Hand-over after the visit to the kiosk and training-bench customer

They need a desktop six-axis robot arm to pick and place in drinks kiosks, and to teach on. They will take 200 a year.

**Work**
- Rated load 3 kg at a working radius of 700 mm, measured to the tool face. Now and then 5 kg; braked at twice gravity, that puts 150 N on the tool face.
- Speeds of at least 150°/s at waist and shoulder, 130°/s at the elbow, 200°/s at forearm roll and wrist bend, and 350°/s at the tool.
- Travel of at least ±150° at waist and forearm roll, 110° forward and 45° back at the shoulder, 100° up and 45° down at the elbow, ±100° at the wrist and ±160° at the tool.
- Repeatability ±0.1 mm.

**Place**
- Facing forward, it works in a 200 mm wide gap between dispensers. The foot may cover 220 mm front to back and 180 mm across.
- Two people carry it: 25 kg at most.
- Dry rooms, wiped down daily. All of the arm's own cables run inside.

**Fits**
- Their tables have four M8 threads, 125 mm apart front to back and 138 mm across, and two 6 mm dowels 144 mm apart, 45 mm behind the pattern's centre.
- Tools follow ISO 9409-1-31.5-4-M5.
- Our control cabinet stays: six 220 V servo channels, 24 V, one cable to the arm.

**Behaviour**
- If power fails, the arm holds its load where it is.
- After a three-month school break it knows its position without a homing run.
- If an axis runs away at full speed with 3 kg, the arm stops it before one link strikes another.
- Routine service is done with the arm bolted to the table.

---

**What the joints must carry**

The worst case is the arm stretched level. I put the shoulder axis (J2) 39 mm ahead of the waist axis (J1), the elbow (J3) 243 mm further, the wrist bend (J5) 288 mm along and 44 mm across from the elbow, and the tool face 140 mm beyond. The reach is 39 + 243 + √(288² + 44²) + 140 = 713 mm. From J2 the lever is 674 mm.

I estimate 6.3 kg for the upper arm, 3.2 kg for the elbow, 3.0 kg for the forearm and 1.5 kg for the wrist. With centres 0.13, 0.27, 0.43 and 0.60 m from J2, their weight takes 38 Nm. A 3 kg load adds 20 Nm and 5 kg adds 33 Nm.

**Design decisions**

1. **Strain-wave reducers on all six axes.** A planetary gear with 3 arcmin of play would let the tool move 0.00087 × 713 = 0.6 mm, three times the permitted band of 0.2 mm.

2. **Motors beside the joints, driven by belts.** The J2 reducer seat lies 60 mm from the middle plane. A 114 mm motor in line outside it would reach 174 mm, and the gap allows 100 mm. With the motor laid across the foot of the shoulder and a belt under a cover, the side ends at 90 mm. J3 and J5 follow the same plan. The J1 motor hangs 55 mm behind the waist axis, partly in a box on the back of the column, because a motor under the reducer would block the cable way. The J4 motor lies under the roll axis for the same reason. No cable crosses J6, so its motor sits in line in the wrist barrel.

3. **Forks at J2, J3 and J5.** A one-sided joint has fewer pieces, but the harness would then cross beside the belt. In the fork, one cheek holds reducer and belt. The other holds a hollow pivot in a thin bearing, 70 mm bore at J2 and J3 and 40 mm at J5, and the harness passes through it. The pivot leaves its bearing 0.3 mm of end play, so the reducer alone locates the link along the joint's axis.

4. **Reducer and motor sizes.** J2 needs 58 Nm with 3 kg. A size 20 reducer is rated at 52 Nm, so J2 gets size 25. Its 400 W motor gives (1.27 − 0.49 seal drag) × 101 × 0.95 = 75 Nm; a 200 W motor would give 14 Nm. J3 has size 20 and 200 W with a 38:32 belt: (0.64 × 1.19 − 0.32) × 101 × 0.95 = 42 Nm. J4 and J5 have size 14, and J6 has size 11.

| Axis | Steady need, 3 / 5 kg | Rated | Need when braking 5 kg at 2 g | Peak | Speed |
|---|---|---|---|---|---|
| J1 | none | 75 Nm | about 120 Nm | 143 Nm | 176°/s |
| J2 | 58 / 71 Nm | 75 Nm | about 181 Nm | 204 Nm | 176°/s |
| J3 | 24 / 33 Nm | 42 Nm | about 90 Nm | 107 Nm | 148°/s |
| J4, J5 | 5 / 8 Nm | 10 Nm | about 23 Nm | 30 Nm | 237°/s |
| J6 | 2.9 Nm, 3 kg 100 mm off axis | 3.5 Nm | depends on the tool | 8.3 Nm | 400°/s |

The J2 peak is 150 N × 0.674 m = 101 Nm, plus 38 Nm of link weight and about 42 Nm to brake the links. J4 to J6 need 3,200 to 3,330 rpm, above the motors' rated 3,000 but below their limit of 5,000. About 200 Nm tilts the shoulder on its turntable. Over screw pairs 66 mm apart that is 200 / (2 × 0.066) = 1.5 kN on each M6. The J1 reducer's roller bearing carries the same moment, which its supplier must confirm.

5. **End stops that give.** On J2, J3 and J5 a hardened pin runs in a curved groove that ends in rubber buffers. J1 and J4 cannot use a fixed land: even ±150° at J1 plus two 55° buffers makes 410°. There the pin meets a sliding steel dog held between two buffers. A J2 buffer holds 11 cm³ of rubber, which at an estimated 2.4 J/cm³ takes 26 J; the moving parts bring an estimated 23.2 J. Its stroke is about 21°, and the links meet 23° beyond the range. The shoulder's roof falls away to the front, and the upper arm's bay opens to the rear, to leave that room.

6. **One harness path inside.** The wires rise on the J1 axis, cross to the far side, pass the J2 and J3 pivots, follow the J4 axis and reach the wrist through the J5 pivot. Acetal sleeves keep them off the spinning shafts of J1 and J4. At J1, 175° over 165 mm of free length is 1,060° per metre, and at J4, over 155 mm, 1,130°; I allow the data pairs 1,250°. At J5 the harness winds in a flat coil under the far cover. One 75-contact connector in the back of the base serves everything and uses 58 contacts.

7. **Position memory.** Multi-turn encoders draw 0.05 mA each from two 2.4 Ah cells: 4,800 / 0.3 = 16,000 h. Each cell has its own diode, so either can be changed alone through a cover in the column.

**Making 200 a year**

- Base, turntable, link housings, supports and motor plates: milled from 6061-T6 and anodised. Castings would need tooling, and every bearing and reducer seat would still be milled. Milling asks for pockets open to a face and rounded inside corners.
- Side covers: milled from ABS plate.
- Neck, output housing, tool flange, pivots and reducer pulleys: turned from 6061-T6, then drilled or milled.
- Bottom cover, battery cover and connector plate: laser-cut 6061-T6 sheet, anodised. The battery cover is also rolled to the column's curve.
- Battery board: FR4, etched and soldered.
- Cable sleeves: turned acetal.
- Cable brackets and base shelf: 2 mm galvanised sheet, laser-cut and bent.
- Buffers: cut from NBR sheet.
- Stop dogs: milled 42CrMo4, blackened.
- Bought: motors, reducers, belts, motor pulleys, bearings, seals, connector, cells, pins and screws. The J6 reducer's round case is built to order.

**Building from the foot up**

1. Press dowels and stop pins into loose pieces, so no press force crosses a reducer bearing.
2. Join foot and column. Fit the J1 drive and shelf under the base top, lower it on, and fit the cells and connector.
3. Add turntable, sleeve, dog and buffers, then the shoulder housing.
4. At J2 and then J3: reducer, next link, support bearing, far cheek, pivot, motor with its belt.
5. Fit the J4 drive and the arm harness, then dog, neck and forearm.
6. Fit the J5 reducer, the wrist with its J6 drive, and the cable bracket. Close the fork and fit the J5 motor.
7. Thread the forearm harness, join the plugs, then fit the covers.

Each belt hangs on its motor pulley as the motor goes in. Slots with 3 mm of travel set the tension.

**Verdict on the customer's list**

The model that follows still lacks the changes asked for below; it can't be released without them.

- Reach: met, 713 mm. Rated load: met with its centre on the tool axis, up to about 160 mm beyond the tool face. 5 kg: not yet shown. As drawn, the joints bear it up to about 40 mm beyond the face, where J5 is at its rating and J2 has 2 Nm to spare; link masses are estimates, and the brakes of J4 to J6 come on top.
- 150 N at the tool: to be tested. The peak torques cover it on estimated link inertias, but the rotors' own inertia is not counted and must be added before release, as J1 has only 23 Nm in hand, and the moments on the J1 and J4 reducer bearings are to be confirmed.
- Speeds: met by ratio, as tabled.
- Travel: met. ±175° at J1 and J4, 130° and 50° at J2, 120° and 50° at J3, ±120° at J5, ±180° at J6.
- Repeatability: to be tested.
- Width: met, 180 mm over the shoulder covers, as long as the wrist is not bent sideways. Foot: met, 188 × 162 mm; the connector stands out behind it, above the table.
- Mass: missed. The links above, a 6.6 kg shoulder and a 5.7 kg base add up to about 26.3 kg. The forks and the sealed reducers cost this. The side covers are of ABS, as aluminium ones would add 0.9 kg: 0.53 dm³, at 1.65 kg/dm³ more. The 1.3 kg too much and the weight of the added brakes must come out of foot, turntable and hubs, as the housings' walls are only 4 mm thick already; stiffness has to be worked out again.
- Dry rooms and wiping: met; the covers have no gaskets, so no wash-down.
- Cables inside: met for the arm's own. There is no way through J6, so a gripper's lines hang outside.
- Table: met for the four screws. The dowel holes are in the right places, but both are round, so a small error in the 144 mm between them can keep the foot from going on; one must become a slot along the line that joins them. Tool pattern: met, with screw circle, dowel hole, 20 mm recess and 40 mm outer spigot. The flange is 55 mm wide to cover the wrist's nose, and a tool that centres on the outside would not go on, so its last 6 mm are turned down to 40 mm.
- Cabinet: met for the arm as drawn, with one connector. Whether it can also feed the brakes of J4 to J6 is to be asked, as with the end switches.
- Power failure: partly missed. Brakes hold J2 and J3, but act through the belts, so a broken belt releases the joint. The other motors have no brakes, and a loaded wrist can sink. J2 and J3 need brakes on the reducers' input shafts, which also hold the arm during a belt change; their room has to be worked out. J4 to J6 need motors with brakes. The elbow has no room yet for a longer J4 motor and its plugs, and a longer wrist will load J5 and J2 more, so the elbow's shape and the 5 kg load have to be worked out again.
- Three months without power: met by calculation, 16,000 h against about 2,200 h.
- Runaway: partly missed. At J2 to J5 the buffers take the energy of the moving parts on estimated rubber data, but gravity and a motor that keeps pushing are not counted. At J2 the motor's rated torque alone adds 75 × 0.367 = 27.5 J, more than the buffer takes. End switches at J1 to J5 must cut the servo supply and drop the brakes ahead of the buffers; whether the cabinet can take them is to be asked. The travel asked for leaves them only 5° at the back of J2, 5 / 176 = 0.028 s at full speed, so their timing is to be tested along with the buffers. A folded arm can strike its own base within the joint ranges, and only the controller prevents that. Would the customer give up travel to rule it out? J1's buffer takes about 21 J; links and load bring 16 J and the drive about 10 J more, so it falls short. With a tenth to spare, as at J2, it must grow to 1.1 × 26 / 2.4 = 12 cm³. In its present section that takes 75° of groove to each side of the dog, but the shoulder's sole can close only 57°, and the M6 screws leave 2 mm to widen it inwards. Groove, sole and screws have to be worked out together. J6 has no stop, but turns no link against another.
- Service while bolted down: met for cells and the J2 to J5 belts, but at J2 and J3 the arm must be propped first, until the brakes sit on the input shafts. Missed for the J1 belt, which is reached through the foot. The motor stands 5 mm above the table and its flanged pulley 1 mm under the base top, so the belt can't be slipped off. The base must be taller, to let the motor down, and needs a door in the column; both have to be worked out.

design.py (build123d, millimetres) builds the pieces and their assembly, and ends with product, the parts list, where each made piece names the folder of its shop programs. Its other words: bodies: what moves as one, the first standing still; joins: how the copies of a body hold; joints: a tree, each at 0 in the pose drawn; couples: gears, screws, belts and cables; order: each copy with the way it comes from, and how far; show: about six seconds of the product at work; stands: false if it is held, hung or bolted down; mounted: what a wall, door or bench holds; yearly: how many are made in a year; spec: the ratings, loads, sizes and flows of such a product; drives: what moves each axis; tools: tool points with their payload; harnesses: wires and cables with their ends, holds and runs, cut to length. Part 1 of 4:

FILE: design.py
"""Desktop six-axis robot arm: 700 mm working radius, 3 kg rated load, machined from 6061 aluminium.

Base pieces are built with z up. Links are built in side view about their own joint, x to the rear,
y up and z across: belts and reducers lie at +z, the harness and the hollow pivots at -z.
"""
import functools
import itertools
import math
from collections import namedtuple

from build123d import *


# ---------------------------------------------------------------- axes
J2_FORWARD, J2_HEIGHT = 39, 351
UPPER_ARM, ELBOW_OFFSET, FOREARM, TOOL_FACE = 243, 44, 288, 140
FOREARM_DROP, TOOL_DROP = 42.5, 4


def polar(radius, angle, centre=(0, 0)):
    return centre[0] + radius * math.cos(math.radians(angle)), centre[1] + radius * math.sin(math.radians(angle))


def ring(diameter, count, first=0):
    return [polar(diameter / 2, first + 360 * k / count) for k in range(count)]


def grid(length, width, centre=(0, 0)):
    return [(centre[0] + i * length / 2, centre[1] + j * width / 2) for i in (-1, 1) for j in (-1, 1)]


def pair(x, y):
    return [(x, y), (x, -y)]


def blend(a, b, r):
    """The arc (x, y, r) that joins the arcs a and b of an outline; a negative radius is hollow."""
    to_a, to_b, span = abs(a[2] - r), abs(b[2] - r), math.dist(a[:2], b[:2])
    swing = math.acos((to_a ** 2 + span ** 2 - to_b ** 2) / (2 * to_a * span))
    return *polar(to_a, math.degrees(math.atan2(b[1] - a[1], b[0] - a[0]) + math.copysign(swing, r)), a), r


def touching(a, angle, r):
    """The arc that runs on from arc a at that angle."""
    return *polar(abs(a[2] - r), angle, a), r


# ---------------------------------------------------------------- fasteners and fits
PITCH = {2.5: 0.45, 3: 0.5, 4: 0.7, 5: 0.8, 6: 1}
CLEAR = {2.5: 2.7, 3: 3.4, 4: 4.5, 5: 5.5, 6: 6.6}
HEAD = {2.5: 4.5, 3: 5.5, 4: 7, 5: 8.5, 6: 10}
COUNTERBORE = {3: 6, 4: 7.5, 5: 9.5, 6: 11}
KEY = {2.5: 2, 3: 2.5, 4: 3, 5: 4, 6: 5}
LEAD = 0.5  # lead-in of seats and spigots
FIT = 0.03  # taken off a spigot's diameter
PRESS = 0.02  # interference of pins
BOND = 0.02  # play of the bearings' outer rings in their H7 seats: they slide in by hand, with retaining compound
FLOAT = 0.3  # end play of the support bearings: the reducer alone locates a link
GAP = 1  # between links that turn on each other
DOWEL, DOWEL_LENGTH = 4, 12  # ISO 2338
DOWEL_DEEP = DOWEL_LENGTH / 2 + 0.5
DOWEL_SLOT, SLOT_LEAD = (4.5, DOWEL + 0.02), 0.3  # the first dowel of each pair enters a slot, the second a reamed hole
SMALL_PIN, SMALL_PIN_LONG = 3, 12  # ISO 8734: crosses the stop groove of J4, and clocks the tool flange
SHEET, SHEET_BEND, TONGUE, WAIST, LINER = 2, 2, 10, 28, (1, 16)  # cable brackets, and the rubber liner under a tie

# ---------------------------------------------------------------- end stops and zeros
# A hardened pin runs in a groove of the other link, which ends on buffers of 90 Shore A rubber. These fill 70 per cent of the groove,
# and take up 2.4 J a cm3 before they are solid. The links stay clear of each other through that whole stroke.
#   axis                                    J2     J3     J4     J5
#   J at top speed, stretched, with 3 kg    23.2   7.8    1.8    1.8
#   J that a buffer takes                   26     11     3.0    2.9
#   its stroke in degrees                   21     17     11     13
Stop = namedtuple("Stop", "radius angle pin long proud")
STOPS = {1: Stop(60.5, 82, 6, 26, 5), 2: Stop(53, 60, 10, 32, 15), 3: Stop(50, 250, 6, 32, 15), 5: Stop(32, 116, 5, 24, 10)}
Buffer = namedtuple("Buffer", "radius sweep wide thick groove")
BUFFER = {1: Buffer(61.5, 55, 10.5, 15, 12), 2: Buffer(52, 72, 11, 15, 15), 3: Buffer(49, 55, 6.5, 15, 9), 4: Buffer(40.5, 42, 5, 10, 7), 5: Buffer(32, 42, 5, 10, 7)}
OVERTRAVEL, STOP_PLAY = 0.5, 0.5
# J1 and J4 turn too far to leave a land in their grooves: the pin meets the tooth of a steel dog, which lies between the two buffers.
DOG_R, DOG_SLOT, DOG_FLOOR = BUFFER[1].radius, 7, 3
DOG, DOG_KEEL, DOG_TOOTH = (10.4, 18, 18.7), (6, 12), (6, 4)
ROLL_DOG, ROLL_TOOTH, ROLL_GROOVE, DOG_GRIP = (6.8, 16, 11.2), (3.2, 5), 4, 0.3  # the dog lies in the elbow's face, and its tooth reaches into a ring groove of the neck
ROLL_OVERTRAVEL, CROSS_PIN_BACK = 0.75, 3  # more than on the pinned axes, as J4 is mastered by eye
# Mastering: a 4 mm gauge pin passes through both links at the zeros of J2, J3 and J5. J1, J4 and J6 have a pair of notches.
ZERO_PINS = {2: [polar(50, 280)], 3: [polar(50, 35)], 5: [polar(32, 234)]}
MARK, J1_MARK_ANGLE, J4_MARK_ANGLE = 2.5, 135, 45

# ---------------------------------------------------------------- bought drive parts
Reducer = namedtuple("Reducer", "size d thick circle count screw out_d out_long out_circle out_count pilot pilot_long shaft bore stub")
SIZE_25 = Reducer(25, 110, 26, 102, 12, 4, 90, 17.5, 77, 16, 60, 6, 38, 29, 6)
SIZE_20 = Reducer(20, 90, 25, 84, 12, 3, 75, 14.5, 62, 16, 50, 7, 30, 21, 5)
SIZE_14 = Reducer(14, 70, 20.5, 64, 8, 3, 54, 12.5, 44, 8, 36, 7.5, 20, 14, 12)
SIZE_11 = Reducer(11, 46, 20, 40, 6, 3, 33, 6, 14, 6, 0, 0, 20, 8, 0)  # the size 11 gear set in a round case, built to order; the case's sizes are estimates
Frame = namedtuple("Frame", "side corner flange pilot pilot_long holes screw shaft shaft_long key key_long encoder plate slots slot_screw")
FRAME_60 = Frame(60, 80, 7, 50, 3, ring(70, 4, 45), 5, 14, 30, 5, 20, 18, (62, 84, 6), grid(32, 74), 4)
FRAME_40 = Frame(40, 53, 5, 30, 2.5, ring(46, 2, 45), 4, 8, 25, 3, 14, 16, (42, 59, 5), grid(20, 51), 3)
Motor = namedtuple("Motor", "frame long brake plug")
POWER_PLUGS = {"Micro-Fit 2x2": (7.3, 7.3, 6.2), "Micro-Fit 2x3": (7.3, 10.3, 6.2), "Mini-Fit 2x3": (10, 14.2, 9.2)}  # their sockets
BASE_MOTOR, SHOULDER_MOTOR, ELBOW_MOTOR = Motor(FRAME_60, 85, 0, "Mini-Fit 2x3"), Motor(FRAME_60, 114, 29, "Mini-Fit 2x3"), Motor(FRAME_60, 97, 29, "Micro-Fit 2x3")
ROLL_MOTOR, WRIST_MOTOR = Motor(FRAME_40, 68, 0, "Micro-Fit 2x2"), Motor(FRAME_40, 54, 0, "Micro-Fit 2x2")
UNIT_THREAD, J6_SET_SCREW = 10, 1
POWER_SOCKET, ENCODER_SOCKET = (-3, 8), (-3, -7)
# The pulleys' grooves have the HTD form (JB/T 7512.2): a round root, flanks that lean, and rounded tips.
Belt = namedtuple("Belt", "pitch cord back wide face deep root tip flank")
HTD_5M, HTD_3M = Belt(5, 0.57, 1.7, 10, 12, 2.16, 1.56, 0.48, 7), Belt(3, 0.38, 1.2, 6, 7, 1.28, 0.91, 0.3, 7)
TEETH, J3_TEETH, PULLEY_FLANGE, TAKE_UP = 32, 38, 1.5, 3
Bearing = namedtuple("Bearing", "bore d wide")
BEARING_6814, BEARING_6808 = Bearing(70, 90, 10), Bearing(40, 52, 7)
SEAT_6814, SEAT_6808 = BEARING_6814.d + BOND, BEARING_6808.d + BOND
Pivot = namedtuple("Pivot", "bearing pilot long flange thick screws bore")
LOBE = 19  # thickness of a support round its pivot and stop groove
ARM_PIVOT = Pivot(BEARING_6814, 75, LOBE + GAP, 90, 4, ring(83, 6), 62)
WRIST_PIVOT = Pivot(BEARING_6808, 43, 17, 58, 3, ring(51, 4, 45), 33)
SPACER, SHELF_SPACER, BOARD_SPACER, SADDLE, SADDLE_SEAT, CLINCH_HOLE = 25, 60, 8, 9, 1.5, 4.2
HUB_WEB, TABLE_WEB, NECK_WEB, NECK_GRIP = 8, SIZE_25.pilot_long, SIZE_14.pilot_long, 5.5  # walls that are screwed to a reducer's output
BASE_SLEEVE, ROLL_SLEEVE = (26, 21, 2), (20, 11, 1.1)  # length beyond the reducer's seat, bore, wall
PULLEY_WEB, PULLEY_LIP, SET_SCREW_Z, SLEEVE_FLANGE = 7, 1.5, 7.5, 3
CORD, GLAND, SEAL_BORE = 1.5, 1.2, 31  # O-rings of J6: cord, depth of their seats, bore
SEAL_SEAT, PILOT_LEAD, LIP_SEAL = SEAL_BORE + 2 * CORD + 0.2, 0.3, Bearing(40, 47, 4)

# ---------------------------------------------------------------- base
FOOT_FRONT, BASE_REAR, FOOT_WIDE, FOOT_THICK, FOOT_CORNER = -82, 106, 162, 19, 17
FOOT_BOLTS, FOOT_BOLT, FOOT_RELIEF = grid(125, 138), 9, (62, 1)
FOOT_DOWELS = pair(45, 72)
COLUMN_R, BOX_HALF, BOX_CORNER, BOX_BLEND, BOX_CHAMFER, COVE = 76, 57, 4, 12, 10, 10
COLUMN_FOOT, COLUMN_TOP, BASE_RIM, BASE_NECK = FOOT_THICK + COVE, 113.5, 141, 156.5
COLUMN_WALL, REAR_WALL, FOOT_FLOOR = 4, 7, 10
RING_R = 70.5
TOP_SCREWS = [polar(RING_R, a) for a in range(60, 301, 30)] + pair(82, 52)
TOP_SCREW_SEAT, FOOT_SCREW_SEAT = 130.5, 8
FOOT_SCREWS = [polar(RING_R, a) for a in range(90, 271, 30)] + pair(82, 52)
COLUMN_DOWELS = [polar(RING_R, 200), (92, 52)]
HATCH_REAR, HATCH_R, HATCH_LIP, HATCH_DEEP = 90, 56, 7, 4
HATCH_SCREWS = [polar(59.5, a) for a in (90, 150, 210, 270)] + pair(93.5, 20)
DOOR_Z, DOOR_WINDOW, DOOR_SWEEP, DOOR_HIGH, DOOR_CORNER, DOOR_SHEET = 72, (59, 53), 70, 66, 4, 1.5  # the cells' window in the far side, and its cover
DOOR_SCREWS = grid(60, 40)  # degrees and height from the cover's middle
J1_SEAT, J1_FLOOR, J1_CENTRES = 130, 9, 55
SHELF_POSTS, SHELF_Z = pair(-45, 12) + [(-33, 33)], J1_SEAT - J1_FLOOR - SHELF_SPACER
SHELF = [(19, 16, 5), (19, 48, 5), (-35, 48, 5), (-47, 14, 5), (-47, -14, 5), (-39, -17, 2), (-31, 5, -6)]
Leg = namedtuple("Leg", "x y heading wide long up")  # of a bracket: where its bend begins
CELL_LEG, TIE_LEG = Leg(-3, 32, 90, 26, 37, True), Leg(-17.5, 0, 0, 16, 38, False)
BOARD, BOARD_AT, BOARD_HOLES = (62, 40, 1.6), (-8, 32), grid(54, 32)
BOARD_POSTS = [(x + BOARD_AT[0], y + BOARD_AT[1]) for x, y in BOARD_HOLES]
CELL_D, CELL_LONG, CELL_HIGH, CELL_GRIP, CLIP_SCREWS = 14.5, 50, 13, 0.3, pair(0, 8)
CELL_CLIPS, BASE_TIE = [(7.5, 0), (25.5, 0)], (28, 0)  # along their legs
CLIP_NUTS = [(x, y) for x, _ in CELL_CLIPS for _, y in CLIP_SCREWS]
EARTH_SCREWS, EARTH_RING = [(7, -47), (-7, -47)], 0.8
EARTH_PAD, EARTH_PAD_Z = (30, 40, 6, (0, -60)), (13, 22)  # a ledge of the foot just behind the bottom cover
SOCKET_Z, SOCKET_PLATE, SOCKET_WINDOW = 77, (57, 100, 2), (34, 66)
SOCKET_SCREWS = grid(32, 83)  # heavy-duty connector, size 10B
SOCKET_PLATE_SCREWS = grid(49, 86)
SOCKET_FLANGE, SOCKET_BODY, SOCKET_GASKET = (41, 93, 3.5), (34, 73, 21), 1
SOCKET_INSERT = (28, 65, 15)
LEVER_PIVOT, LEVER_EYE = 19, (-5, 28)
LEVER_GRIP = [(-15, 21.8), (-14.4, 23), (-19.8, 26.6), (-21.9, 36), (-23.3, 35.9), (-20.9, 25.7)]
LEVER = [(-3.5, 13.5), (-21, 25.5), (-23.5, 36), (-4, 45.5), (5, 44), (5.5, 38), (2, 37), (1.5, 40.5), (-3, 39), (-2, 32), (5, 23)]
TABLE_R, TABLE_FLATS, TABLE_TOP, TABLE_CHAMFER = 77, 142, 185, 1
TABLE_WELL, TABLE_FLOOR = 88.5, 166
TABLE_BOLTS, TABLE_DOWELS = grid(66, 76), [(-52, 0), (52, 0)]

# ---------------------------------------------------------------- shoulder, about J2
# An outline is a list of arcs (x, y, radius), anticlockwise, joined by their tangents.
SHOULDER_SOLE = TABLE_TOP - J2_HEIGHT
SHOULDER = [(0, 0, 63), (-62, -68, -26), (211, -112, 250), (-23, SHOULDER_SOLE + 13, 13),
            (92, SHOULDER_SOLE + 10, 10), (47, -108, 55), (123, -20, -60)]
SHOULDER_IN, SHOULDER_OUT, SHOULDER_ROOF = 45, 70, -66
WALL, SOLE, SOLE_HOLE, WEB, BOSS = 4, 8, 56, 7, 6
J2_SEAT, J2_CENTRES, J2_BELT_ANGLE = 60, 120, -66.5
ROOF_SLOPE = (-1, 38)  # where the roof begins to fall to the front, and how steeply: room for the upper arm in an overrun
SHOULDER_BOLTS = [(-28.5, -95), (-28.5, -137), (39, -157), (93, -122), (52, -71.5)]
SHOULDER_DOWELS = [(-32.5, -116), (94.5, -98)]
SHOULDER_WINDOW, SHOULDER_TIE, SHOULDER_EARTH = (32, -112, 96, 66), (-2, -66), (26, -73.5)

# ---------------------------------------------------------------- upper arm, about J2
ARM_HUB, ARM_BULGE, ARM_HEAD = (0, 0, 62), (56, 120, 61), (0, UPPER_ARM, 56)
ARM_BACK, ARM_FRONT = blend(ARM_BULGE, ARM_HEAD, 450), blend(ARM_HEAD, ARM_BULGE, -170)
ARM_PLATE = [ARM_BULGE, ARM_BACK, ARM_HEAD, ARM_FRONT]
ARM_BODY = [ARM_HUB, blend(ARM_HUB, ARM_BULGE, -55), *ARM_PLATE, touching(ARM_FRONT, 6.5, -55), touching(ARM_HUB, 126, -20)]
ARM_BEVEL = (8, 3)
ARM_IN, ARM_OUT, ELBOW_SWEEP = SHOULDER_IN - GAP, 68, 94
ELBOW_BAY = [(0, UPPER_ARM, ELBOW_SWEEP), (*polar(60, 44, ARM_HEAD), ELBOW_SWEEP)]  # opens to the rear: room for the elbow in an overrun
J3_SEAT, J3_CENTRES, J3_BELT_ANGLE = 61, 137.4, -65.5
ARM_BOLTS, ARM_DOWELS = [(90, 80.5), (107.5, 114), (95, 168.5), (1, 137)], [(44, 67), (102, 149)]
HUB_BORE, HUB_ROOM, HUB_ROOM_Z = 86, 114, (-24, 8.5)
NECK_WAY, NECK_ENTRY, NECK_WAY_D = [polar(32, 68), polar(90, 66)], (54, 113), 80  # cable way through the neck, left by a stock side cutter
ARM_WINDOW, ARM_TIE, ARM_EARTH = [(54, 122, 36), (28, 96, 17)], (18, 160), (66, 165)

# ---------------------------------------------------------------- elbow, about J3
NECK_R, ELBOW_HALF, ELBOW_FACE = 46, ARM_IN - GAP, -83.5
ELBOW_HUB, ELBOW_SEAM, CAP_BACK = (0, 0, 58), (-4, 19, 65.5), (-14, 0, 93)
CAP_HEEL, CAP_EDGE, CAP_TIP, CAP_SEAT, CAP_TOE = touching(CAP_BACK, -26, 14), 8, 8, 81, 40
ELBOW_SIDE = [(ELBOW_FACE + 2, -9.5, 2), (-83, -40, -28), (-33, -20, 24), ELBOW_HUB, ELBOW_SEAM]
CHIN = (-102, -32, 57)  # 45 degree scoop under the neck
CAP_TOP_SCREWS, CAP_TOP_SEAT, CAP_GAP = pair(12.5, 10), 86.5, 2
CAP_REAR_SCREWS, CAP_REAR_SEAT, CAP_SPOT = [(-18, -38), (18, -38)], 54, 40
CAP_ROOM, CAP_WALL = (76, 88, 14), 3
ZERO_SCREW = [(0, -50.5)]
J4_SEAT, J4_FLOOR, J4_CENTRES, J4_BELT_ANGLE = -56, 8, 49.5, -80.7
ELBOW_ROOM = [(20, -62.5, 10.5), (14.5, 14, 16), (-13, 14, 16), (-18.5, 8.5, 10.5), (-20.5, -5, -3), (-24.5, -20, -10), (-4, -62.5, 10.5)]
ELBOW_EARTH, J4_PROBE = [(-6, 23.5), (6, 23.5)], (-12.5, -17)
ROLL_LEG, ROLL_FOOT, ROLL_FOOT_SCREWS, ROLL_TIE = Leg(0, -16, 90, 16, 72, True), 11.5, [(-4, -22.5), (4, -22.5)], (62, 0)  # holds the harness on the J4 axis
J4_TIE, J4_LEGS, J4_LEG, J4_PAD = (14, -18), [(-22.5, 10), (22.5, 10)], (10, 13), 2

# ---------------------------------------------------------------- forearm, about J5
FORE_NOSE, FORE_LOBE = (0, 0, 42), (149, 0, 44)
FORE = [FORE_NOSE, blend(FORE_NOSE, FORE_LOBE, -900), FORE_LOBE]
NECK_FACE, NECK_TIP, PRONG = FOREARM + ELBOW_FACE - GAP, 138, 13
NECK_BORE = 53.5
FORE_IN, FORE_OUT, FORE_FRONT, FORE_RING = 35, 54, 104, 40
J5_SEAT, J5_CENTRES = 48.5, 139.5
NECK_BOLTS, FORE_BOLTS, FORE_DOWELS, FORE_BOLT_SEAT = pair(146, 34) + pair(169, 30.5), pair(111, 30), pair(110, 14), 23
FORE_ROOM, FORE_TIE, WRIST_TIE, FORE_EARTH = (151, 70, 46), (92, -24), (92, 28), [(110, -9), (110, 9)]
FORE_THREAD = (58, 39)  # a spare M3 in the underside: along the forearm, and across

# ---------------------------------------------------------------- wrist, about J5
BARREL_D, BARREL_END, NOSE_START, NOSE_END, NOSE_D = 67, 81, 96, 126.5, 55
NOSE_SCREWS, FLANGE_RIM, NOSE_MARK = ring(61.5, 8), NOSE_END + 0.6, polar(NOSE_D / 2, 45)
WRIST_HALF, WRIST_R, WRIST_BLOCK, PLUG_WAY_END = 24, 34, 23, 19
FLANGE_PIN, FLANGE_PIN_ROOT = [(0, -13)], 6
WRIST_LEG, COIL_TIE, WRIST_EARTH = Leg(2, 0, 0, TONGUE, 73, True), (61, 0), (-3, 0)  # the tongue reaches through the pivot, and leads the harness round J5
J6_MOTOR_FACE, J6_SEAT, NOSE_SPIGOT = 85, 98, 57
TOOL_HOLES, TOOL_DOWEL, TOOL_RECESS, TOOL_SPIGOT = ring(31.5, 4, 45), [(0, 15.75)], (20, 9.5), (40, 6)  # holes, centring recess and outer spigot of ISO 9409-1-31.5-4-M5

# ---------------------------------------------------------------- covers
# screws: x, y and the way that the scallop opens; line: the arc of the step in the face
Cover = namedtuple("Cover", "outline deep rim screws line")
SHOULDER_COVER = Cover(SHOULDER, 20, 12, [(0, 58.5, 90), (-31.5, -59.5, 195), (-28, -155, 200), (96.5, -140, 0), (71.5, -58, 37)], (-199, -189, 228))
ARM_COVER = Cover(ARM_PLATE, 20, 12, [(-26, 191, 213), (3, 111, 190), (110, 136, 17), (57, 246, 32)], (-182, -60, 311))
FORE_COVER = Cover(FORE, 18, 11, [(8, 37.5, 91), (134, 39, 91), (128, -37, 264), (14, -36, 276)], (-28, 129, 173))
COVER_FLANGE, COVER_SEAT, COVER_LEDGE, SCALLOP, SCALLOP_EDGE, COVER_STEP = 5.5, 2.2, 2, 5.5, 5, (2, 1.4)
COVER_WALL, COVER_ROOF, COVER_INSIDE = 2.5, 3, 8

# ---------------------------------------------------------------- places
HERE, FLIP, ALONG_X, ALONG_Y = Location(), Rot(180, 0, 0), Rot(0, 90, 0), Rot(-90, 0, 0)
AT_J2 = Pos(-J2_FORWARD, 0, J2_HEIGHT) * Rot(90, 0, 0)
AT_J3 = AT_J2 * Pos(0, UPPER_ARM)
AT_ELBOW = AT_J3 * Rot(0, 0, FOREARM_DROP)
AT_FORE = AT_ELBOW * Pos(-FOREARM, ELBOW_OFFSET)
AT_WRIST = AT_FORE * Rot(0, 0, TOOL_DROP - FOREARM_DROP)
TOOL_LINE, ROLL_LINE = Rot(0, -90, 0), Pos(0, ELBOW_OFFSET) * ALONG_X
AT_TOOL, AT_ROLL = AT_WRIST * TOOL_LINE, AT_ELBOW * ROLL_LINE
AT_SOCKET = Pos(BASE_REAR, 0, SOCKET_Z) * ALONG_X
ON_TABLE = Pos(J2_FORWARD, SHOULDER_SOLE) * ALONG_Y
AT_DOOR = Pos(0, 0, DOOR_Z) * Rot(0, 0, 90)
AT_DOG = Pos(0, 0, TABLE_FLOOR) * Rot(0, 0, STOPS[1].angle + 180)
ON_ELBOW_FACE = ROLL_LINE * Pos(0, 0, ELBOW_FACE) * Rot(0, 0, 90) * FLIP

# A belt stage: the reducer's seat, the belt's height above it, and where the motor lies. facing: the motor points at the reducer's seat.
Stage = namedtuple("Stage", "seat reducer motor belt teeth high centres angle turn facing")
STAGES = {
    1: Stage(Pos(0, 0, J1_SEAT) * FLIP, SIZE_25, BASE_MOTOR, HTD_5M, TEETH, 17.5, J1_CENTRES, 0, 0, True),
    2: Stage(AT_J2 * Pos(0, 0, J2_SEAT), SIZE_25, SHOULDER_MOTOR, HTD_5M, TEETH, 17.5, J2_CENTRES, J2_BELT_ANGLE, 90, False),
    3: Stage(AT_J3 * Pos(0, 0, J3_SEAT), SIZE_20, ELBOW_MOTOR, HTD_5M, J3_TEETH, 15.5, J3_CENTRES, J3_BELT_ANGLE, J3_BELT_ANGLE, False),
    4: Stage(AT_ROLL * Pos(0, 0, J4_SEAT), SIZE_14, ROLL_MOTOR, HTD_3M, TEETH, 14.5, J4_CENTRES, J4_BELT_ANGLE, 180, True),
    5: Stage(AT_FORE * Pos(0, 0, J5_SEAT), SIZE_14, ROLL_MOTOR, HTD_3M, TEETH, 14.5, J5_CENTRES, 0, 0, False),
}


def pulley_middle(frame, belt):
    return frame.shaft_long - belt.face / 2 - PULLEY_FLANGE


def motor_height(s):
    return s.high + pulley_middle(s.motor.frame, s.belt) * (1 if s.facing else -1)


def motor_plan(s):
    return Pos(*polar(s.centres, s.angle)) * Rot(0, 0, s.turn)


def motor_place(s):
    return s.seat * Pos(0, 0, motor_height(s)) * motor_plan(s) * (FLIP if s.facing else HERE)


def output_depth(r):
    return r.thick + r.out_long


def flange_holes(r):
    return ring(r.circle, r.count, 22.5 if r.count == 8 else 0)


def output_holes(r):
    return ring(r.out_circle, r.out_count)


def shaft_holes(r):
    return ring((r.shaft + r.bore) / 2, 6)


def sleeve_holes(r):
    return ring(r.pilot + 7, 2, 90 + 180 / r.out_count)


def tip_radius(belt, teeth):
    return teeth * belt.pitch / (2 * math.pi) - belt.cord


MOTOR_AT = {j: motor_place(s) for j, s in STAGES.items()} | {6: AT_TOOL * Pos(0, 0, J6_MOTOR_FACE)}
J1_FACE, J2_FACE, J3_FACE = J1_SEAT + output_depth(SIZE_25), J2_SEAT - output_depth(SIZE_25), J3_SEAT - output_depth(SIZE_20)
J4_FACE, J5_FACE, J6_FACE = FOREARM + J4_SEAT - output_depth(SIZE_14), J5_SEAT - output_depth(SIZE_14), J6_SEAT + output_depth(SIZE_11)
SHOULDER_FLOOR, ARM_FLOOR, FORE_FLOOR = SHOULDER_IN + WEB, ARM_IN + WEB, WRIST_HALF + WRIST_PIVOT.long
RANGES = {1: (-175, 175), 2: (-50, 130), 3: (-120 - FOREARM_DROP, 50 - FOREARM_DROP), 4: (-175, 175),
          5: (-120 + FOREARM_DROP - TOOL_DROP, 120 + FOREARM_DROP - TOOL_DROP), 6: (-180, 180)}
PIN_ANGLE = {2: STOPS[2].angle, 3: STOPS[3].angle + FOREARM_DROP, 5: STOPS[5].angle + TOOL_DROP - FOREARM_DROP}
CROSS_PIN_AT = Pos(0, -NECK_R, NECK_FACE - CROSS_PIN_BACK) * Rot(90, 0, 0)


# ================================================================ sketches and features
def tangents(arcs):
    """For each arc, the direction of the outward normal where the outline leaves it."""
    ways = []
    for a, b in zip(arcs, arcs[1:] + arcs[:1]):
        cosine = (a[2] - b[2]) / math.dist(a[:2], b[:2])
        cosine = math.copysign(1, cosine) if abs(cosine) > 1 - 1e-9 else cosine
        ways.append(math.degrees(math.atan2(b[1] - a[1], b[0] - a[0]) - math.acos(cosine)))
    return ways


def contour(arcs, inset=0):
    """The face inside an outline of arcs and their tangents."""
    ways = tangents(arcs)
    with BuildSketch() as sketch:
        with BuildLine():
            for k, arc in enumerate(arcs):
                start, end, following = ways[k - 1], ways[k], arcs[(k + 1) % len(arcs)]
                sweep = (end - start) % 360 - (360 if arc[2] < 0 else 0)
                ThreePointArc(*[polar(arc[2] - inset, start + sweep * f, arc) for f in (0, 0.5, 1)])
                leaves, meets = polar(arc[2] - inset, end, arc), polar(following[2] - inset, end, following)
                if math.dist(leaves, meets) > 1e-4:
                    Line(leaves, meets)
        make_face()
    return sketch.sketch


def panel(length, width, corner=0, at=(0, 0)):
    with BuildSketch() as sketch:
        with Locations(at):
            RectangleRounded(length, width, corner) if corner else Rectangle(length, width)
    return sketch.sketch


def between(x0, x1, y0=-400, y1=400):
    return panel(x1 - x0, y1 - y0, at=((x0 + x1) / 2, (y0 + y1) / 2))


def discs(points, radius):
    with BuildSketch() as sketch:
        with Locations(*[tuple(p[:2]) for p in points]):
            Circle(radius)
    return sketch.sketch


def pocket(area, corner, *islands):
    """What a cutter leaves hollow of an area round its bosses: all inside corners have this radius."""
    for island in islands:
        area = area - island
    wire = max(area.faces(), key=lambda f: f.area).outer_wire()
    return Face(wire.offset_2d(-corner).offset_2d(corner))


def pad(sketch, z0, z1, at=HERE, mode=Mode.ADD):
    extrude(at * Pos(0, 0, z0) * sketch, amount=z1 - z0, dir=Plane(at).z_dir, mode=mode)


def hollow(sketch, z0, z1, at=HERE):
    pad(sketch, z0, z1, at, Mode.SUBTRACT)


def turned(*profile):
    """A profile of (radius, z) revolved about z."""
    with BuildPart() as piece:
        with BuildSketch(Plane.XZ):
            Polygon(*profile, align=None)
        revolve(axis=Axis.Z)
    return piece.part


def spots(points, z, way=1, at=HERE):
    """Places on a face at height z that looks up (1) or down (-1)."""
    return [at * Pos(p[0], p[1], z) * (HERE if way > 0 else FLIP) for p in points]


def centre(z, way=1, at=HERE):
    return spots([(0, 0)], z, way, at)


def sink(places, *profile):
    tool = turned((0, profile[0][1]), *profile)
    with Locations(*places):
        add(tool, mode=Mode.SUBTRACT)


def drilled(places, d, depth):
    sink(places, (d / 2, 0), (d / 2, -depth), (0, -depth))


def bored(places, d, depth, lead=LEAD):
    sink(places, (d / 2 + lead, 0), (d / 2, -lead), (d / 2, -depth), (0, -depth))


def counterbored(seats, size, grip, above):
    """Clearance holes below the seats of the screw heads, and counterbores above them."""
    wide, narrow = COUNTERBORE[size] / 2, CLEAR[size] / 2
    sink(seats, (wide, above), (wide, 0), (narrow, 0), (narrow, -grip), (0, -grip))


def tapped(places, size, depth):
    """Blind threads, drilled three pitches deeper."""
    core, floor = (size - PITCH[size]) / 2, depth + 3 * PITCH[size]
    sink(places, (size / 2, 0), (size / 2, -depth), (core, -depth), (core, -floor), (0, -floor - core * math.tan(math.radians(20))))


def reamed(places, d=DOWEL, depth=DOWEL_DEEP):
    core, floor = round(d) / 2 - 0.1, depth + 1
    sink(places, (d / 2 + 0.3, 0), (d / 2, -0.3), (d / 2, -depth), (core, -depth), (core, -floor), (0, -floor - core * math.tan(math.radians(20))))


def slot_place(dowels, z, way=1, at=HERE):
    """The place of a pair's first dowel, with x along the pair."""
    (x0, y0), (x1, y1) = dowels
    return centre(z, way, at * Pos(x0, y0) * Rot(0, 0, math.degrees(math.atan2(y1 - y0, x1 - x0))))[0]


def slotted(place, depth):
    """A dowel's slot: its flanks clock the piece, and its length frees the distance to the other dowel."""
    with BuildSketch(mode=Mode.PRIVATE) as slot:
        SlotOverall(*DOWEL_SLOT)
    hollow(slot.sketch, -depth, 0, place)
    extrude(place * Pos(0, 0, -SLOT_LEAD) * slot.sketch, amount=SLOT_LEAD, taper=-45, mode=Mode.SUBTRACT)


def arc_slot(radius, start, end, width):
    with BuildSketch() as sketch:
        with BuildLine(mode=Mode.PRIVATE) as path:
            CenterArc((0, 0), radius, start, end - start)
        SlotArc(path.edge(), width)
    return sketch.sketch


def stop_ends(j):
    """The angles at which a stop pin is caught, just beyond the joint's range."""
    return PIN_ANGLE[j] + RANGES[j][0] - OVERTRAVEL, PIN_ANGLE[j] + RANGES[j][1] + OVERTRAVEL


def stop_depth(j):
    return BUFFER[j].thick + STOP_PLAY


def stop_root(j):
    return STOPS[j].long - STOPS[j].proud - GAP


def stop_spot(j, z, way=1, at=HERE):
    return spots([polar(STOPS[j].radius, STOPS[j].angle)], z, way, at)


def stop_hole(j, z, way=1, at=HERE):
    reamed(stop_spot(j, z, way, at), STOPS[j].pin - PRESS, stop_root(j))


def stop_groove(j, z, at=HERE):
    """The groove for a stop pin or dog and its buffers, sunk into a face that looks up."""
    b, (start, end) = BUFFER[j], stop_ends(j) if j in PIN_ANGLE else (0, 0)
    hollow(arc_slot(b.radius, start - b.sweep, end + b.sweep, b.groove), z - stop_depth(j), z, at)


def zero_mark(point, z0, z1, at=HERE):
    hollow(discs([point], MARK / 2), z0, z1, at)


def reducer_seat(r, seat, mouth, floor, opening, at=HERE):
    """The pilot bore for a reducer's flange, the screw circle in its floor and the opening for the pulley."""
    bored(centre(mouth, -1, at), r.d, seat - mouth)
    drilled(centre(seat, -1, at), opening, floor)
    drilled(spots(flange_holes(r), seat, -1, at), r.screw, floor)


def motor_seat(s, z, thick, at=HERE):
    """The window for a motor and the threads for its sliding plate."""
    frame, place = s.motor.frame, at * motor_plan(s)
    hollow(panel(frame.side + 2 + TAKE_UP, frame.side + 2, 6.5), z - thick, z, place)
    drilled(spots(frame.slots, z, 1, place), frame.slot_screw, thick)


def pivot_seat(p, floor, thick, at=HERE):
    bored(centre(-floor, -1, at), p.pilot, thick)
    if thick > 10:
        tapped(spots(p.screws, -floor, -1, at), 3, 8)
    else:
        drilled(spots(p.screws, -floor, -1, at), 3, thick)


# ================================================================ base
def base_plan(inset=0):
    """The round column and the box behind it."""
    flank = BOX_HALF + BOX_BLEND
    x = math.sqrt((COLUMN_R + BOX_BLEND) ** 2 - flank ** 2)
    corner = max(BOX_CORNER, inset + 1)
    return contour([(0, 0, COLUMN_R), (x, -flank, -BOX_BLEND), (BASE_REAR - corner, corner - BOX_HALF, corner),
                    (BASE_REAR - corner, BOX_HALF - corner, corner), (x, flank, -BOX_BLEND)], inset)


def hatch_plan(inset=0):
    return contour([(0, 0, HATCH_R), (HATCH_REAR - 11, -24, 11), (HATCH_REAR - 11, 24, 11)], inset)


def column_room(*ledges):
    return pocket(base_plan(COLUMN_WALL), 10.5, discs(TOP_SCREWS + COLUMN_DOWELS, 5), between(BASE_REAR - REAR_WALL, 200), *ledges)


def door_screws(radius):
    return [Rot(0, 0, angle) * Pos(radius, 0, z) * ALONG_X for angle, z in DOOR_SCREWS]


def make_foot():
    with BuildPart() as cove:
        pad(panel(400, 400) - base_plan(), FOOT_THICK, COLUMN_FOOT + COVE)
        fillet(cove.faces().sort_by(Axis.Z)[0].inner_wires()[0].edges(), COVE)
    with BuildPart() as piece:
        pad(panel(BASE_REAR - FOOT_FRONT, FOOT_WIDE, FOOT_CORNER, ((BASE_REAR + FOOT_FRONT) / 2, 0)), 0, COLUMN_FOOT)
        add(cove.part, mode=Mode.SUBTRACT)
        drilled(spots(FOOT_BOLTS, COLUMN_FOOT), FOOT_BOLT, COLUMN_FOOT)
        drilled(spots(FOOT_BOLTS, COLUMN_FOOT), 14, COVE + 0.5)
        hollow(column_room(), EARTH_PAD_Z[1], COLUMN_FOOT)
        hollow(column_room(panel(*EARTH_PAD)), FOOT_FLOOR, EARTH_PAD_Z[1])
        drilled(spots(EARTH_SCREWS, EARTH_PAD_Z[1]), 4, EARTH_PAD_Z[1])
        hollow(hatch_plan(), 0, EARTH_PAD_Z[0])  # opening for fitting the harness and the J1 belt
        hollow(hatch_plan(-HATCH_LIP - 0.5), 0, HATCH_DEEP)
        hollow(panel(FOOT_RELIEF[0], 2 * FOOT_WIDE), 0, FOOT_RELIEF[1])
        tapped(spots(HATCH_SCREWS, HATCH_DEEP, -1), 3, 8)
        counterbored(spots(FOOT_SCREWS, FOOT_SCREW_SEAT, -1), 5, COLUMN_FOOT, FOOT_SCREW_SEAT)
        reamed(spots(COLUMN_DOWELS, COLUMN_FOOT), DOWEL - PRESS)
        reamed(spots(FOOT_DOWELS, 0, -1), 6, 8)
    return piece.part


def make_bottom_cover():
    with BuildPart() as piece:
        pad(hatch_plan(-HATCH_LIP), 0, SHEET)
        drilled(spots(HATCH_SCREWS, SHEET), CLEAR[3], SHEET)
    return piece.part


def make_column():
    with BuildPart() as piece:
        pad(base_plan(), COLUMN_FOOT, COLUMN_TOP)
        hollow(column_room(), COLUMN_FOOT, COLUMN_TOP)
        tapped(spots(TOP_SCREWS, COLUMN_TOP), 4, 10)
        tapped(spots(FOOT_SCREWS, COLUMN_FOOT, -1), 5, 11)
        reamed(spots(COLUMN_DOWELS, COLUMN_TOP), DOWEL - PRESS)
        slotted(slot_place(COLUMN_DOWELS, COLUMN_FOOT, -1), DOWEL_DEEP)
        reamed(spots(COLUMN_DOWELS[1:], COLUMN_FOOT, -1))
        hollow(panel(*SOCKET_WINDOW, 4.5), -REAR_WALL - 2, 0, AT_SOCKET)
        drilled(spots(SOCKET_SCREWS, 0, 1, AT_SOCKET), 4, 2 * REAR_WALL)
        drilled(spots(SOCKET_PLATE_SCREWS, 0, 1, AT_SOCKET), 3, 2 * REAR_WALL)
        hollow(panel(*DOOR_WINDOW[::-1], 4.5), COLUMN_R - 12, COLUMN_R, AT_DOOR * ALONG_X)
        tapped([AT_DOOR * place for place in door_screws(COLUMN_R)], 3, 7.5)
    return piece.part


def make_battery_cover():
    with BuildPart() as piece:
        with BuildSketch(Plane.XZ.rotated((0, 0, -DOOR_SWEEP / 2))):
            with Locations((COLUMN_R + DOOR_SHEET / 2, 0)):
                Rectangle(DOOR_SHEET, DOOR_HIGH)
        revolve(axis=Axis.Z, revolution_arc=DOOR_SWEEP)
        fillet(piece.edges().group_by(SortBy.LENGTH)[0], DOOR_CORNER)
        drilled(door_screws(COLUMN_R + DOOR_SHEET), CLEAR[3], 2 * DOOR_SHEET)
    return piece.part


def make_socket_plate():
    with BuildPart() as piece:
        pad(panel(*SOCKET_PLATE[:2], 3) - panel(*SOCKET_WINDOW, 4.5), 0, SOCKET_PLATE[2])
        drilled(spots(SOCKET_SCREWS, 0, -1), CLEAR[4], SOCKET_PLATE[2])
        drilled(spots(SOCKET_PLATE_SCREWS, 0, -1), CLEAR[3], SOCKET_PLATE[2])
    return piece.part


def make_base_top():
    under, stage = J1_SEAT - J1_FLOOR, STAGES[1]
    with BuildPart() as piece:
        pad(between(0, BASE_REAR, -BOX_HALF, BOX_HALF), COLUMN_TOP, BASE_RIM)
        chamfer(piece.edges().group_by(Axis.Z)[-1].sort_by(Axis.X)[1:], BOX_CHAMFER)
        pad(panel(2 * BASE_REAR, 2 * BOX_HALF, BOX_CORNER), COLUMN_TOP, BASE_RIM, mode=Mode.INTERSECT)
        pad(Rot(0, 0, 180) * discs([(0, 0)], COLUMN_R), COLUMN_TOP, BASE_RIM)
        creases = [e for e in piece.edges() if abs(math.hypot((e @ 0.5).X, (e @ 0.5).Y) - COLUMN_R) < 0.01 and (e @ 0.5).X > 0 and e.bounding_box().size.Z > 1]
        fillet(creases, BOX_BLEND)
        with BuildSketch(Plane.XZ):
            Polygon((0, BASE_RIM), (COLUMN_R - 0.2, BASE_RIM), (COLUMN_R - 0.2 - COVE, BASE_RIM + COVE), (COLUMN_R - 0.2 - COVE, BASE_NECK), (0, BASE_NECK), align=None)
            with Locations((COLUMN_R - 0.2, BASE_RIM + COVE)):
                Circle(COVE, mode=Mode.SUBTRACT)
        revolve(axis=Axis.Z)
        hollow(hatch_plan(-6), COLUMN_TOP, under)  # its roof carries the J1 drive
        reducer_seat(SIZE_25, 0, J1_SEAT - BASE_NECK, J1_FLOOR, 54, stage.seat)
        hollow(panel(34, 62, 8.5, (75.5, 0)), under, BASE_RIM - WALL)
        for post in [(x + J1_CENTRES, y) for x, y in FRAME_60.slots] + SHELF_POSTS:
            if math.hypot(*post) < SIZE_25.d / 2:
                drilled(spots([post], under, -1), 4, J1_FLOOR)
            else:
                tapped(spots([post], under, -1), 4, 9)
        counterbored(spots(TOP_SCREWS, TOP_SCREW_SEAT), 4, TOP_SCREW_SEAT - COLUMN_TOP, 30)
        slotted(slot_place(COLUMN_DOWELS, COLUMN_TOP, -1), DOWEL_DEEP)
        reamed(spots(COLUMN_DOWELS[1:], COLUMN_TOP, -1))
        stop_hole(1, BASE_NECK)
        zero_mark(polar(COLUMN_R, J1_MARK_ANGLE), BASE_RIM - MARK, BASE_NECK)
    return piece.part


def make_turntable():
    under = BASE_NECK + GAP
    with BuildPart() as piece:
        with BuildSketch(Plane.XY.offset(under)):
            Circle(TABLE_R)
            Rectangle(3 * TABLE_R, TABLE_FLATS, mode=Mode.INTERSECT)
        extrude(amount=TABLE_TOP - under)
        chamfer(piece.edges().group_by(Axis.Z)[-1], TABLE_CHAMFER)
        drilled(centre(under, -1), SIZE_25.out_d + 2, J1_FACE - under)
        drilled(centre(under, -1), 2 * DOG_R + DOG_SLOT + 0.4, STOPS[1].proud + STOP_PLAY)
        bored(centre(J1_FACE, -1), SIZE_25.pilot, TABLE_WEB)
        drilled(centre(TABLE_TOP), TABLE_WELL, TABLE_TOP - J1_FACE - TABLE_WEB)
        drilled(spots(output_holes(SIZE_25), J1_FACE, -1), CLEAR[4], TABLE_WEB)
        hollow(panel(52, 15, 6.5, (0, 57)), TABLE_FLOOR, TABLE_TOP)
        # track of the stop dog and its buffers, closed by the shoulder's sole
        sweep = BUFFER[1].sweep
        hollow(arc_slot(DOG_R, -sweep, sweep, BUFFER[1].groove), 0, TABLE_TOP - TABLE_FLOOR, AT_DOG)
        hollow(arc_slot(DOG_R, -0.4 * sweep, 0.4 * sweep, DOG_SLOT), -DOG_FLOOR, 0, AT_DOG)
        tapped(spots(TABLE_BOLTS, TABLE_TOP), 6, 14)
        reamed(spots(TABLE_DOWELS, TABLE_TOP), DOWEL - PRESS)
        drilled(spots(sleeve_holes(SIZE_25), 0, 1, SLEEVE_AT[1]), 3, TABLE_WEB)
        zero_mark(polar(TABLE_R, J1_MARK_ANGLE), under, under + MARK)
    return piece.part


def make_stop_dog():
    with BuildPart() as piece:
        pad(panel(*DOG[:2], 1), 0, DOG[2])
        pad(panel(*DOG_KEEL, 1), -DOG_FLOOR, 0)
        pad(panel(*DOG_TOOTH, 0.5), -DOG_FLOOR - STOPS[1].proud, 0)
    return piece.part


def make_roll_dog():
    (wide, long, high), (tooth, reach), radius = ROLL_DOG, ROLL_TOOTH, BUFFER[4].radius
    lean = math.radians(180 - RANGES[4][1] - ROLL_OVERTRAVEL)  # the tooth's flanks lie along the cross pin where they meet it
    flank = [(x, x * math.tan(lean) - SMALL_PIN / 2 / math.cos(lean)) for x in (radius + tooth / 2, radius - tooth / 2)]
    with BuildPart() as piece:
        pad(arc_slot(radius, -30, 30, wide) & between(0, 100, -long / 2, long / 2), 0, high)
        fillet(piece.edges().filter_by(Axis.Z), 1)
        with BuildSketch():
            Polygon(*flank, *[(x, -y) for x, y in flank[::-1]], align=None)
        extrude(amount=stop_depth(4) + GAP + reach)
    return piece.part


def buffer(j, clear):
    """Its flat end meets the pin or the dog, and its round end is glued into the end of the groove."""
    b = BUFFER[j]
    with BuildPart() as piece:
        pad(arc_slot(b.radius, -10, b.sweep + math.degrees((b.groove - b.wide) / 2 / b.radius), b.wide) & between(0, 100, clear, 100), 0, b.thick)
    return piece.part


def make_base_buffer():
    return buffer(1, DOG[1] / 2)


def make_shoulder_buffer():
    return buffer(2, STOPS[2].pin / 2)


def make_elbow_buffer():
    return buffer(3, STOPS[3].pin / 2)


def make_roll_buffer():  # the pair grips the dog and centres it
    return buffer(4, ROLL_DOG[1] / 2 - DOG_GRIP)


def make_wrist_buffer():
    return buffer(5, STOPS[5].pin / 2)


# ================================================================ shoulder
def over_roof(lower=0):
    """The gap between the cheeks, in which the upper arm swings."""
    start, angle = ROOF_SLOPE
    return between(-200, 200, SHOULDER_ROOF - lower, 100) + Pos(start, SHOULDER_ROOF) * Rot(0, 0, angle) * between(-80, 10, -lower, 60)


def make_shoulder_housing():
    plate = J2_SEAT + motor_height(STAGES[2])
    with BuildPart() as piece:
        pad(contour(SHOULDER), -SHOULDER_IN, SHOULDER_OUT)
        hollow(over_roof(), -SHOULDER_IN, SHOULDER_IN)
        inside = contour(SHOULDER, WALL) & between(-200, 200, SHOULDER_SOLE + SOLE, 0)
        hollow(pocket(inside, 10.5, over_roof(WALL), discs(SHOULDER_BOLTS, BOSS), discs(SHOULDER_DOWELS, 4.5)), -SHOULDER_IN, SHOULDER_IN + 2)
        hollow(pocket(contour(SHOULDER, WALL), 6.5, discs(SHOULDER_COVER.screws, 4.5), discs([(0, 0)], 66)), plate, SHOULDER_OUT)
        reducer_seat(SIZE_25, J2_SEAT, SHOULDER_IN, SHOULDER_OUT - J2_SEAT, 54)
        motor_seat(STAGES[2], plate, plate - SHOULDER_IN - 2)
        tapped(spots(SHOULDER_COVER.screws, SHOULDER_OUT), 3, 7)
        tapped(spots(SHOULDER_BOLTS, -SHOULDER_IN, -1), 5, 11)
        reamed(spots(SHOULDER_DOWELS, -SHOULDER_IN, -1), DOWEL - PRESS)
        drilled(spots(TABLE_BOLTS, 0, -1, ON_TABLE), CLEAR[6], 2 * SOLE)
        drilled(spots(TABLE_BOLTS, SHOULDER_ROOF - SHOULDER_SOLE, 1, ON_TABLE), COUNTERBORE[6], 2 * SOLE)  # the screws pass the roof on the driver
        bored(centre(0, -1, ON_TABLE), SOLE_HOLE, 2 * SOLE)
        slotted(slot_place(TABLE_DOWELS, 0, -1, ON_TABLE), SOLE)
        bored(spots(TABLE_DOWELS[1:], 0, -1, ON_TABLE), DOWEL, 1.5 * SOLE, 0.3)
    return piece.part

def make_shoulder_support():
    with BuildPart() as piece:
        pad(contour(SHOULDER), -SHOULDER_OUT, -SHOULDER_IN)
        hollow(pocket(contour(SHOULDER, 4), 6.5, discs(SHOULDER_COVER.screws, 4.5)), -SHOULDER_OUT, -SHOULDER_IN - LOBE)
        hollow(pocket(contour(SHOULDER, 4), 6.5, discs(SHOULDER_COVER.screws, 4.5), discs([(0, 0)], 62), discs([SHOULDER_TIE], 10)), -SHOULDER_IN - LOBE, -SHOULDER_FLOOR)
        hollow(panel(*SHOULDER_WINDOW[2:], 9, SHOULDER_WINDOW[:2]), -SHOULDER_FLOOR, -SHOULDER_IN)
        pivot_seat(ARM_PIVOT, SHOULDER_IN + LOBE, LOBE)
        stop_groove(2, -SHOULDER_IN)
        drilled(spots(SHOULDER_BOLTS, -SHOULDER_IN), CLEAR[5], WEB)
        slotted(slot_place(SHOULDER_DOWELS, -SHOULDER_IN), WEB)
        bored(spots(SHOULDER_DOWELS[1:], -SHOULDER_IN), DOWEL, WEB, 0.3)
        bored(spots(ZERO_PINS[2], -SHOULDER_IN), DOWEL, LOBE, 0.3)
        tapped(spots([SHOULDER_TIE], -SHOULDER_IN - LOBE, -1), 3, 7)
        drilled(spots([SHOULDER_EARTH], -SHOULDER_IN), 4, WEB)
        tapped(spots(SHOULDER_COVER.screws, -SHOULDER_OUT, -1), 3, 6.5)
    return piece.part


# ================================================================ upper arm
def make_upper_arm():
    head, plate, way = Pos(0, UPPER_ARM), J3_SEAT + motor_height(STAGES[3]), NECK_WAY_D / 2
    with BuildPart() as piece:
        pad(contour(ARM_BODY), -ARM_IN, ARM_IN)
        for side in (0, -1):
            flank = piece.faces().sort_by(Axis.Z)[side]
            chamfer(flank.edges(), *ARM_BEVEL, reference=flank)
        pad(contour(ARM_PLATE), -ARM_IN, ARM_OUT)
        hollow(contour(ELBOW_BAY), -ARM_IN, ARM_IN)
        hollow(pocket(contour(ARM_PLATE, 4), 10.5, contour(ELBOW_BAY, -4), discs(ARM_BOLTS, BOSS), discs(ARM_DOWELS, 4.5)), -ARM_IN, ARM_IN + 2)
        hollow(pocket(contour(ARM_PLATE, 4), 6.5, discs(ARM_COVER.screws, 4.5), discs([ARM_HEAD], 54)), plate, ARM_OUT)
        reducer_seat(SIZE_20, J3_SEAT, ARM_IN, ARM_OUT - J3_SEAT, 48, head)
        motor_seat(STAGES[3], plate, plate - ARM_IN - 2, head)
        tapped(spots(ARM_COVER.screws, ARM_OUT), 3, 7)
        # hub: the J2 reducer sinks into one side, the support bearing into the other
        drilled(centre(ARM_IN), SIZE_25.d + 4, ARM_IN - J2_FACE)
        bored(centre(J2_FACE), SIZE_25.pilot, HUB_WEB)
        drilled(spots(output_holes(SIZE_25), J2_FACE), CLEAR[4], HUB_WEB)
        bored(centre(-ARM_IN, -1), SEAT_6814, BEARING_6814.wide)
        drilled(centre(-ARM_IN, -1), HUB_BORE, ARM_IN + J2_FACE - HUB_WEB)
        hollow(discs([(0, 0)], HUB_ROOM / 2) + contour([(0, 0, way), (*NECK_WAY[0], way)]) + contour([(*NECK_ENTRY, way), (*NECK_WAY[1], way)]), *HUB_ROOM_Z)
        tapped(spots(ARM_BOLTS, -ARM_IN, -1), 5, 11)
        reamed(spots(ARM_DOWELS, -ARM_IN, -1), DOWEL - PRESS)
        stop_hole(2, -ARM_IN, -1)
        reamed(spots(ZERO_PINS[2], -ARM_IN, -1))
    return piece.part


def make_arm_support():
    head = Pos(0, UPPER_ARM)
    with BuildPart() as piece:
        pad(contour(ARM_PLATE), -ARM_OUT, -ARM_IN)
        hollow(pocket(contour(ARM_PLATE, 4), 6.5, discs(ARM_COVER.screws, 4.5)), -ARM_OUT, -ARM_IN - LOBE)
        lobe = contour([(0, UPPER_ARM, 57), (*ARM_TIE, 10)])
        hollow(pocket(contour(ARM_PLATE, 4), 6.5, discs(ARM_COVER.screws, 4.5), lobe), -ARM_IN - LOBE, -ARM_FLOOR)
        hollow(contour(ARM_WINDOW), -ARM_FLOOR, -ARM_IN)
        pivot_seat(ARM_PIVOT, ARM_IN + LOBE, LOBE, head)
        stop_groove(3, -ARM_IN, head)
        drilled(spots(ARM_BOLTS, -ARM_IN), CLEAR[5], WEB)
        slotted(slot_place(ARM_DOWELS, -ARM_IN), WEB)
        bored(spots(ARM_DOWELS[1:], -ARM_IN), DOWEL, WEB, 0.3)
        bored(spots(ZERO_PINS[3], -ARM_IN, 1, head), DOWEL, LOBE, 0.3)
        tapped(spots([ARM_TIE], -ARM_IN - LOBE, -1), 3, 7)
        drilled(spots([ARM_EARTH], -ARM_IN), 4, WEB)
        tapped(spots(ARM_COVER.screws, -ARM_OUT, -1), 3, 7)
    return piece.part


# ================================================================ elbow
def elbow_section():
    """Round on top like the forearm's neck, and flat between the cheeks of the upper arm."""
    with BuildSketch() as sketch:
        Circle(NECK_R)
        Rectangle(2 * NECK_R, 120, align=(Align.CENTER, Align.MAX))
        Rectangle(2 * ELBOW_HALF, 300, mode=Mode.INTERSECT)
    return sketch.sketch


def elbow_side(tip=CAP_TIP):
    """The housing in side view, up to the seam of the cap."""
    lower = contour([(ELBOW_FACE + 2, ELBOW_SEAM[1] + ELBOW_SEAM[2] - 2, 2), *ELBOW_SIDE]) & between(-200, 200, -100, CAP_SEAT)
    return lower + between(ELBOW_FACE, tip, CAP_SEAT, 100)


def make_elbow_housing():
    with BuildPart() as piece:
        pad(elbow_section(), -100, 100, ROLL_LINE)
        pad(elbow_side(CAP_TIP - CAP_GAP), -NECK_R, NECK_R, mode=Mode.INTERSECT)
        sink(spots([CHIN], ELBOW_HALF) + spots([CHIN], -ELBOW_HALF, -1), (CHIN[2] + 1, 1), (CHIN[2] - 35, -35), (0, -35))
        hollow(contour(ELBOW_ROOM), J4_SEAT + J4_FLOOR, 100, ROLL_LINE)
        bored(centre(ELBOW_FACE, -1, ROLL_LINE), SIZE_14.d, J4_SEAT - ELBOW_FACE)
        drilled(centre(J4_SEAT, -1, ROLL_LINE), 35, J4_FLOOR)
        tapped(spots(flange_holes(SIZE_14), J4_SEAT, -1, ROLL_LINE), 3, 5.3)
        drilled(spots(J4_LEGS + ELBOW_EARTH, J4_SEAT, -1, ROLL_LINE), 4, J4_FLOOR)
        tapped(spots(ZERO_SCREW, ELBOW_FACE, -1, ROLL_LINE), 3, 7)
        stop_groove(4, 0, ON_ELBOW_FACE)
        zero_mark(polar(NECK_R, J4_MARK_ANGLE), ELBOW_FACE, ELBOW_FACE + MARK, ROLL_LINE)
        # hub: the J3 reducer sinks into one side, the support bearing into the other
        drilled(centre(ELBOW_HALF), SIZE_20.d + 2, ELBOW_HALF - J3_SEAT + SIZE_20.thick + 4)
        drilled(centre(ELBOW_HALF), SIZE_20.out_d + 2, ELBOW_HALF - J3_FACE)
        bored(centre(J3_FACE), SIZE_20.pilot, WEB)
        bored(centre(-ELBOW_HALF, -1), SEAT_6814, BEARING_6814.wide)
        drilled(centre(-ELBOW_HALF, -1), HUB_BORE, ELBOW_HALF + J3_FACE - WEB)
        counterbored(spots(output_holes(SIZE_20), J3_FACE - 4, -1), 3, 4, WEB - 4)
        stop_hole(3, -ELBOW_HALF, -1)
        reamed(spots(ZERO_PINS[3], -ELBOW_HALF, -1))
        drilled(spots(CAP_TOP_SCREWS, CAP_SEAT, 1, ALONG_Y), 3, 9)
        drilled(spots(CAP_REAR_SCREWS, CAP_SPOT, -1, ALONG_X), 6, 20)
        tapped(spots(CAP_REAR_SCREWS, CAP_SPOT, 1, ALONG_X), 3, 7)
    return piece.part


def make_elbow_cap():
    sole = CAP_HEEL[1] - CAP_HEEL[2]
    with BuildPart() as room:
        pad(panel(*CAP_ROOM[:2], 10, (0, CAP_ROOM[2])), 20, 100, ALONG_X)
        pad(Pos(*CAP_BACK[:2]) * Rot(0, 0, 180) * discs([(0, 0)], CAP_BACK[2] - CAP_WALL), -NECK_R, NECK_R, mode=Mode.INTERSECT)
        fillet(room.faces().sort_by(Axis.X)[-1].edges(), 8)
    with BuildPart() as piece:
        pad(elbow_section(), -10, 100, ROLL_LINE)
        pad(contour([CAP_HEEL, CAP_BACK, (-100, sole + 5, 5)]), -NECK_R, NECK_R, mode=Mode.INTERSECT)
        back = [f for f in piece.faces() if abs(f.normal_at().Z) < 0.01 and (f.normal_at().X > 0.1 or f.normal_at().Y < -0.9)]
        fillet([e for f in back for e in f.edges() if not (e.geom_type == GeomType.LINE and abs((e % 0).Z) > 0.9)], CAP_EDGE)
        hollow(elbow_side() + between(-20, CAP_TOE, -100, 0), -NECK_R, NECK_R)
        add(room.part, mode=Mode.SUBTRACT)
        counterbored(spots(CAP_TOP_SCREWS, CAP_TOP_SEAT, 1, ALONG_Y), 3, CAP_TOP_SEAT - CAP_SEAT, 10)
        counterbored(spots(CAP_REAR_SCREWS, CAP_REAR_SEAT, 1, ALONG_X), 3, CAP_REAR_SEAT - CAP_SPOT, 30)
    return piece.part


def make_roll_motor_bracket():
    s = STAGES[4]
    face, (x, y) = motor_height(s), polar(s.centres, s.angle)
    with BuildPart() as piece:
        pad(contour([(x + 15, y - 15, 6), (23.5, 12.5, 4), (-23.5, 12.5, 4), (-23.5, 7.5, 4), (-20.5, -4.5, -8), (x - 15, y - 15, 6)]), face - FRAME_40.plate[2], face)
        for leg in J4_LEGS:
            pad(panel(*J4_LEG, 4, leg), J4_FLOOR, face + J4_PAD)
        with BuildSketch():
            with Locations(*J4_LEGS):
                SlotCenterToCenter(TAKE_UP, 5.2, rotation=90)
        extrude(amount=face + J4_PAD, mode=Mode.SUBTRACT)
        bored(spots([(x, y)], face), FRAME_40.pilot, FRAME_40.plate[2])
        drilled(spots(FRAME_40.holes, 0, -1, Pos(x, y, face) * FLIP), FRAME_40.screw, FRAME_40.plate[2])
        drilled(spots([J4_TIE, *ROLL_FOOT_SCREWS], face), 3, FRAME_40.plate[2])
        bored(centre(face), 20, FRAME_40.plate[2], 2)
        hollow(discs([J4_PROBE], 6.5), face - FRAME_40.plate[2], face)  # bares one span of the belt for the tension meter
    return piece.part
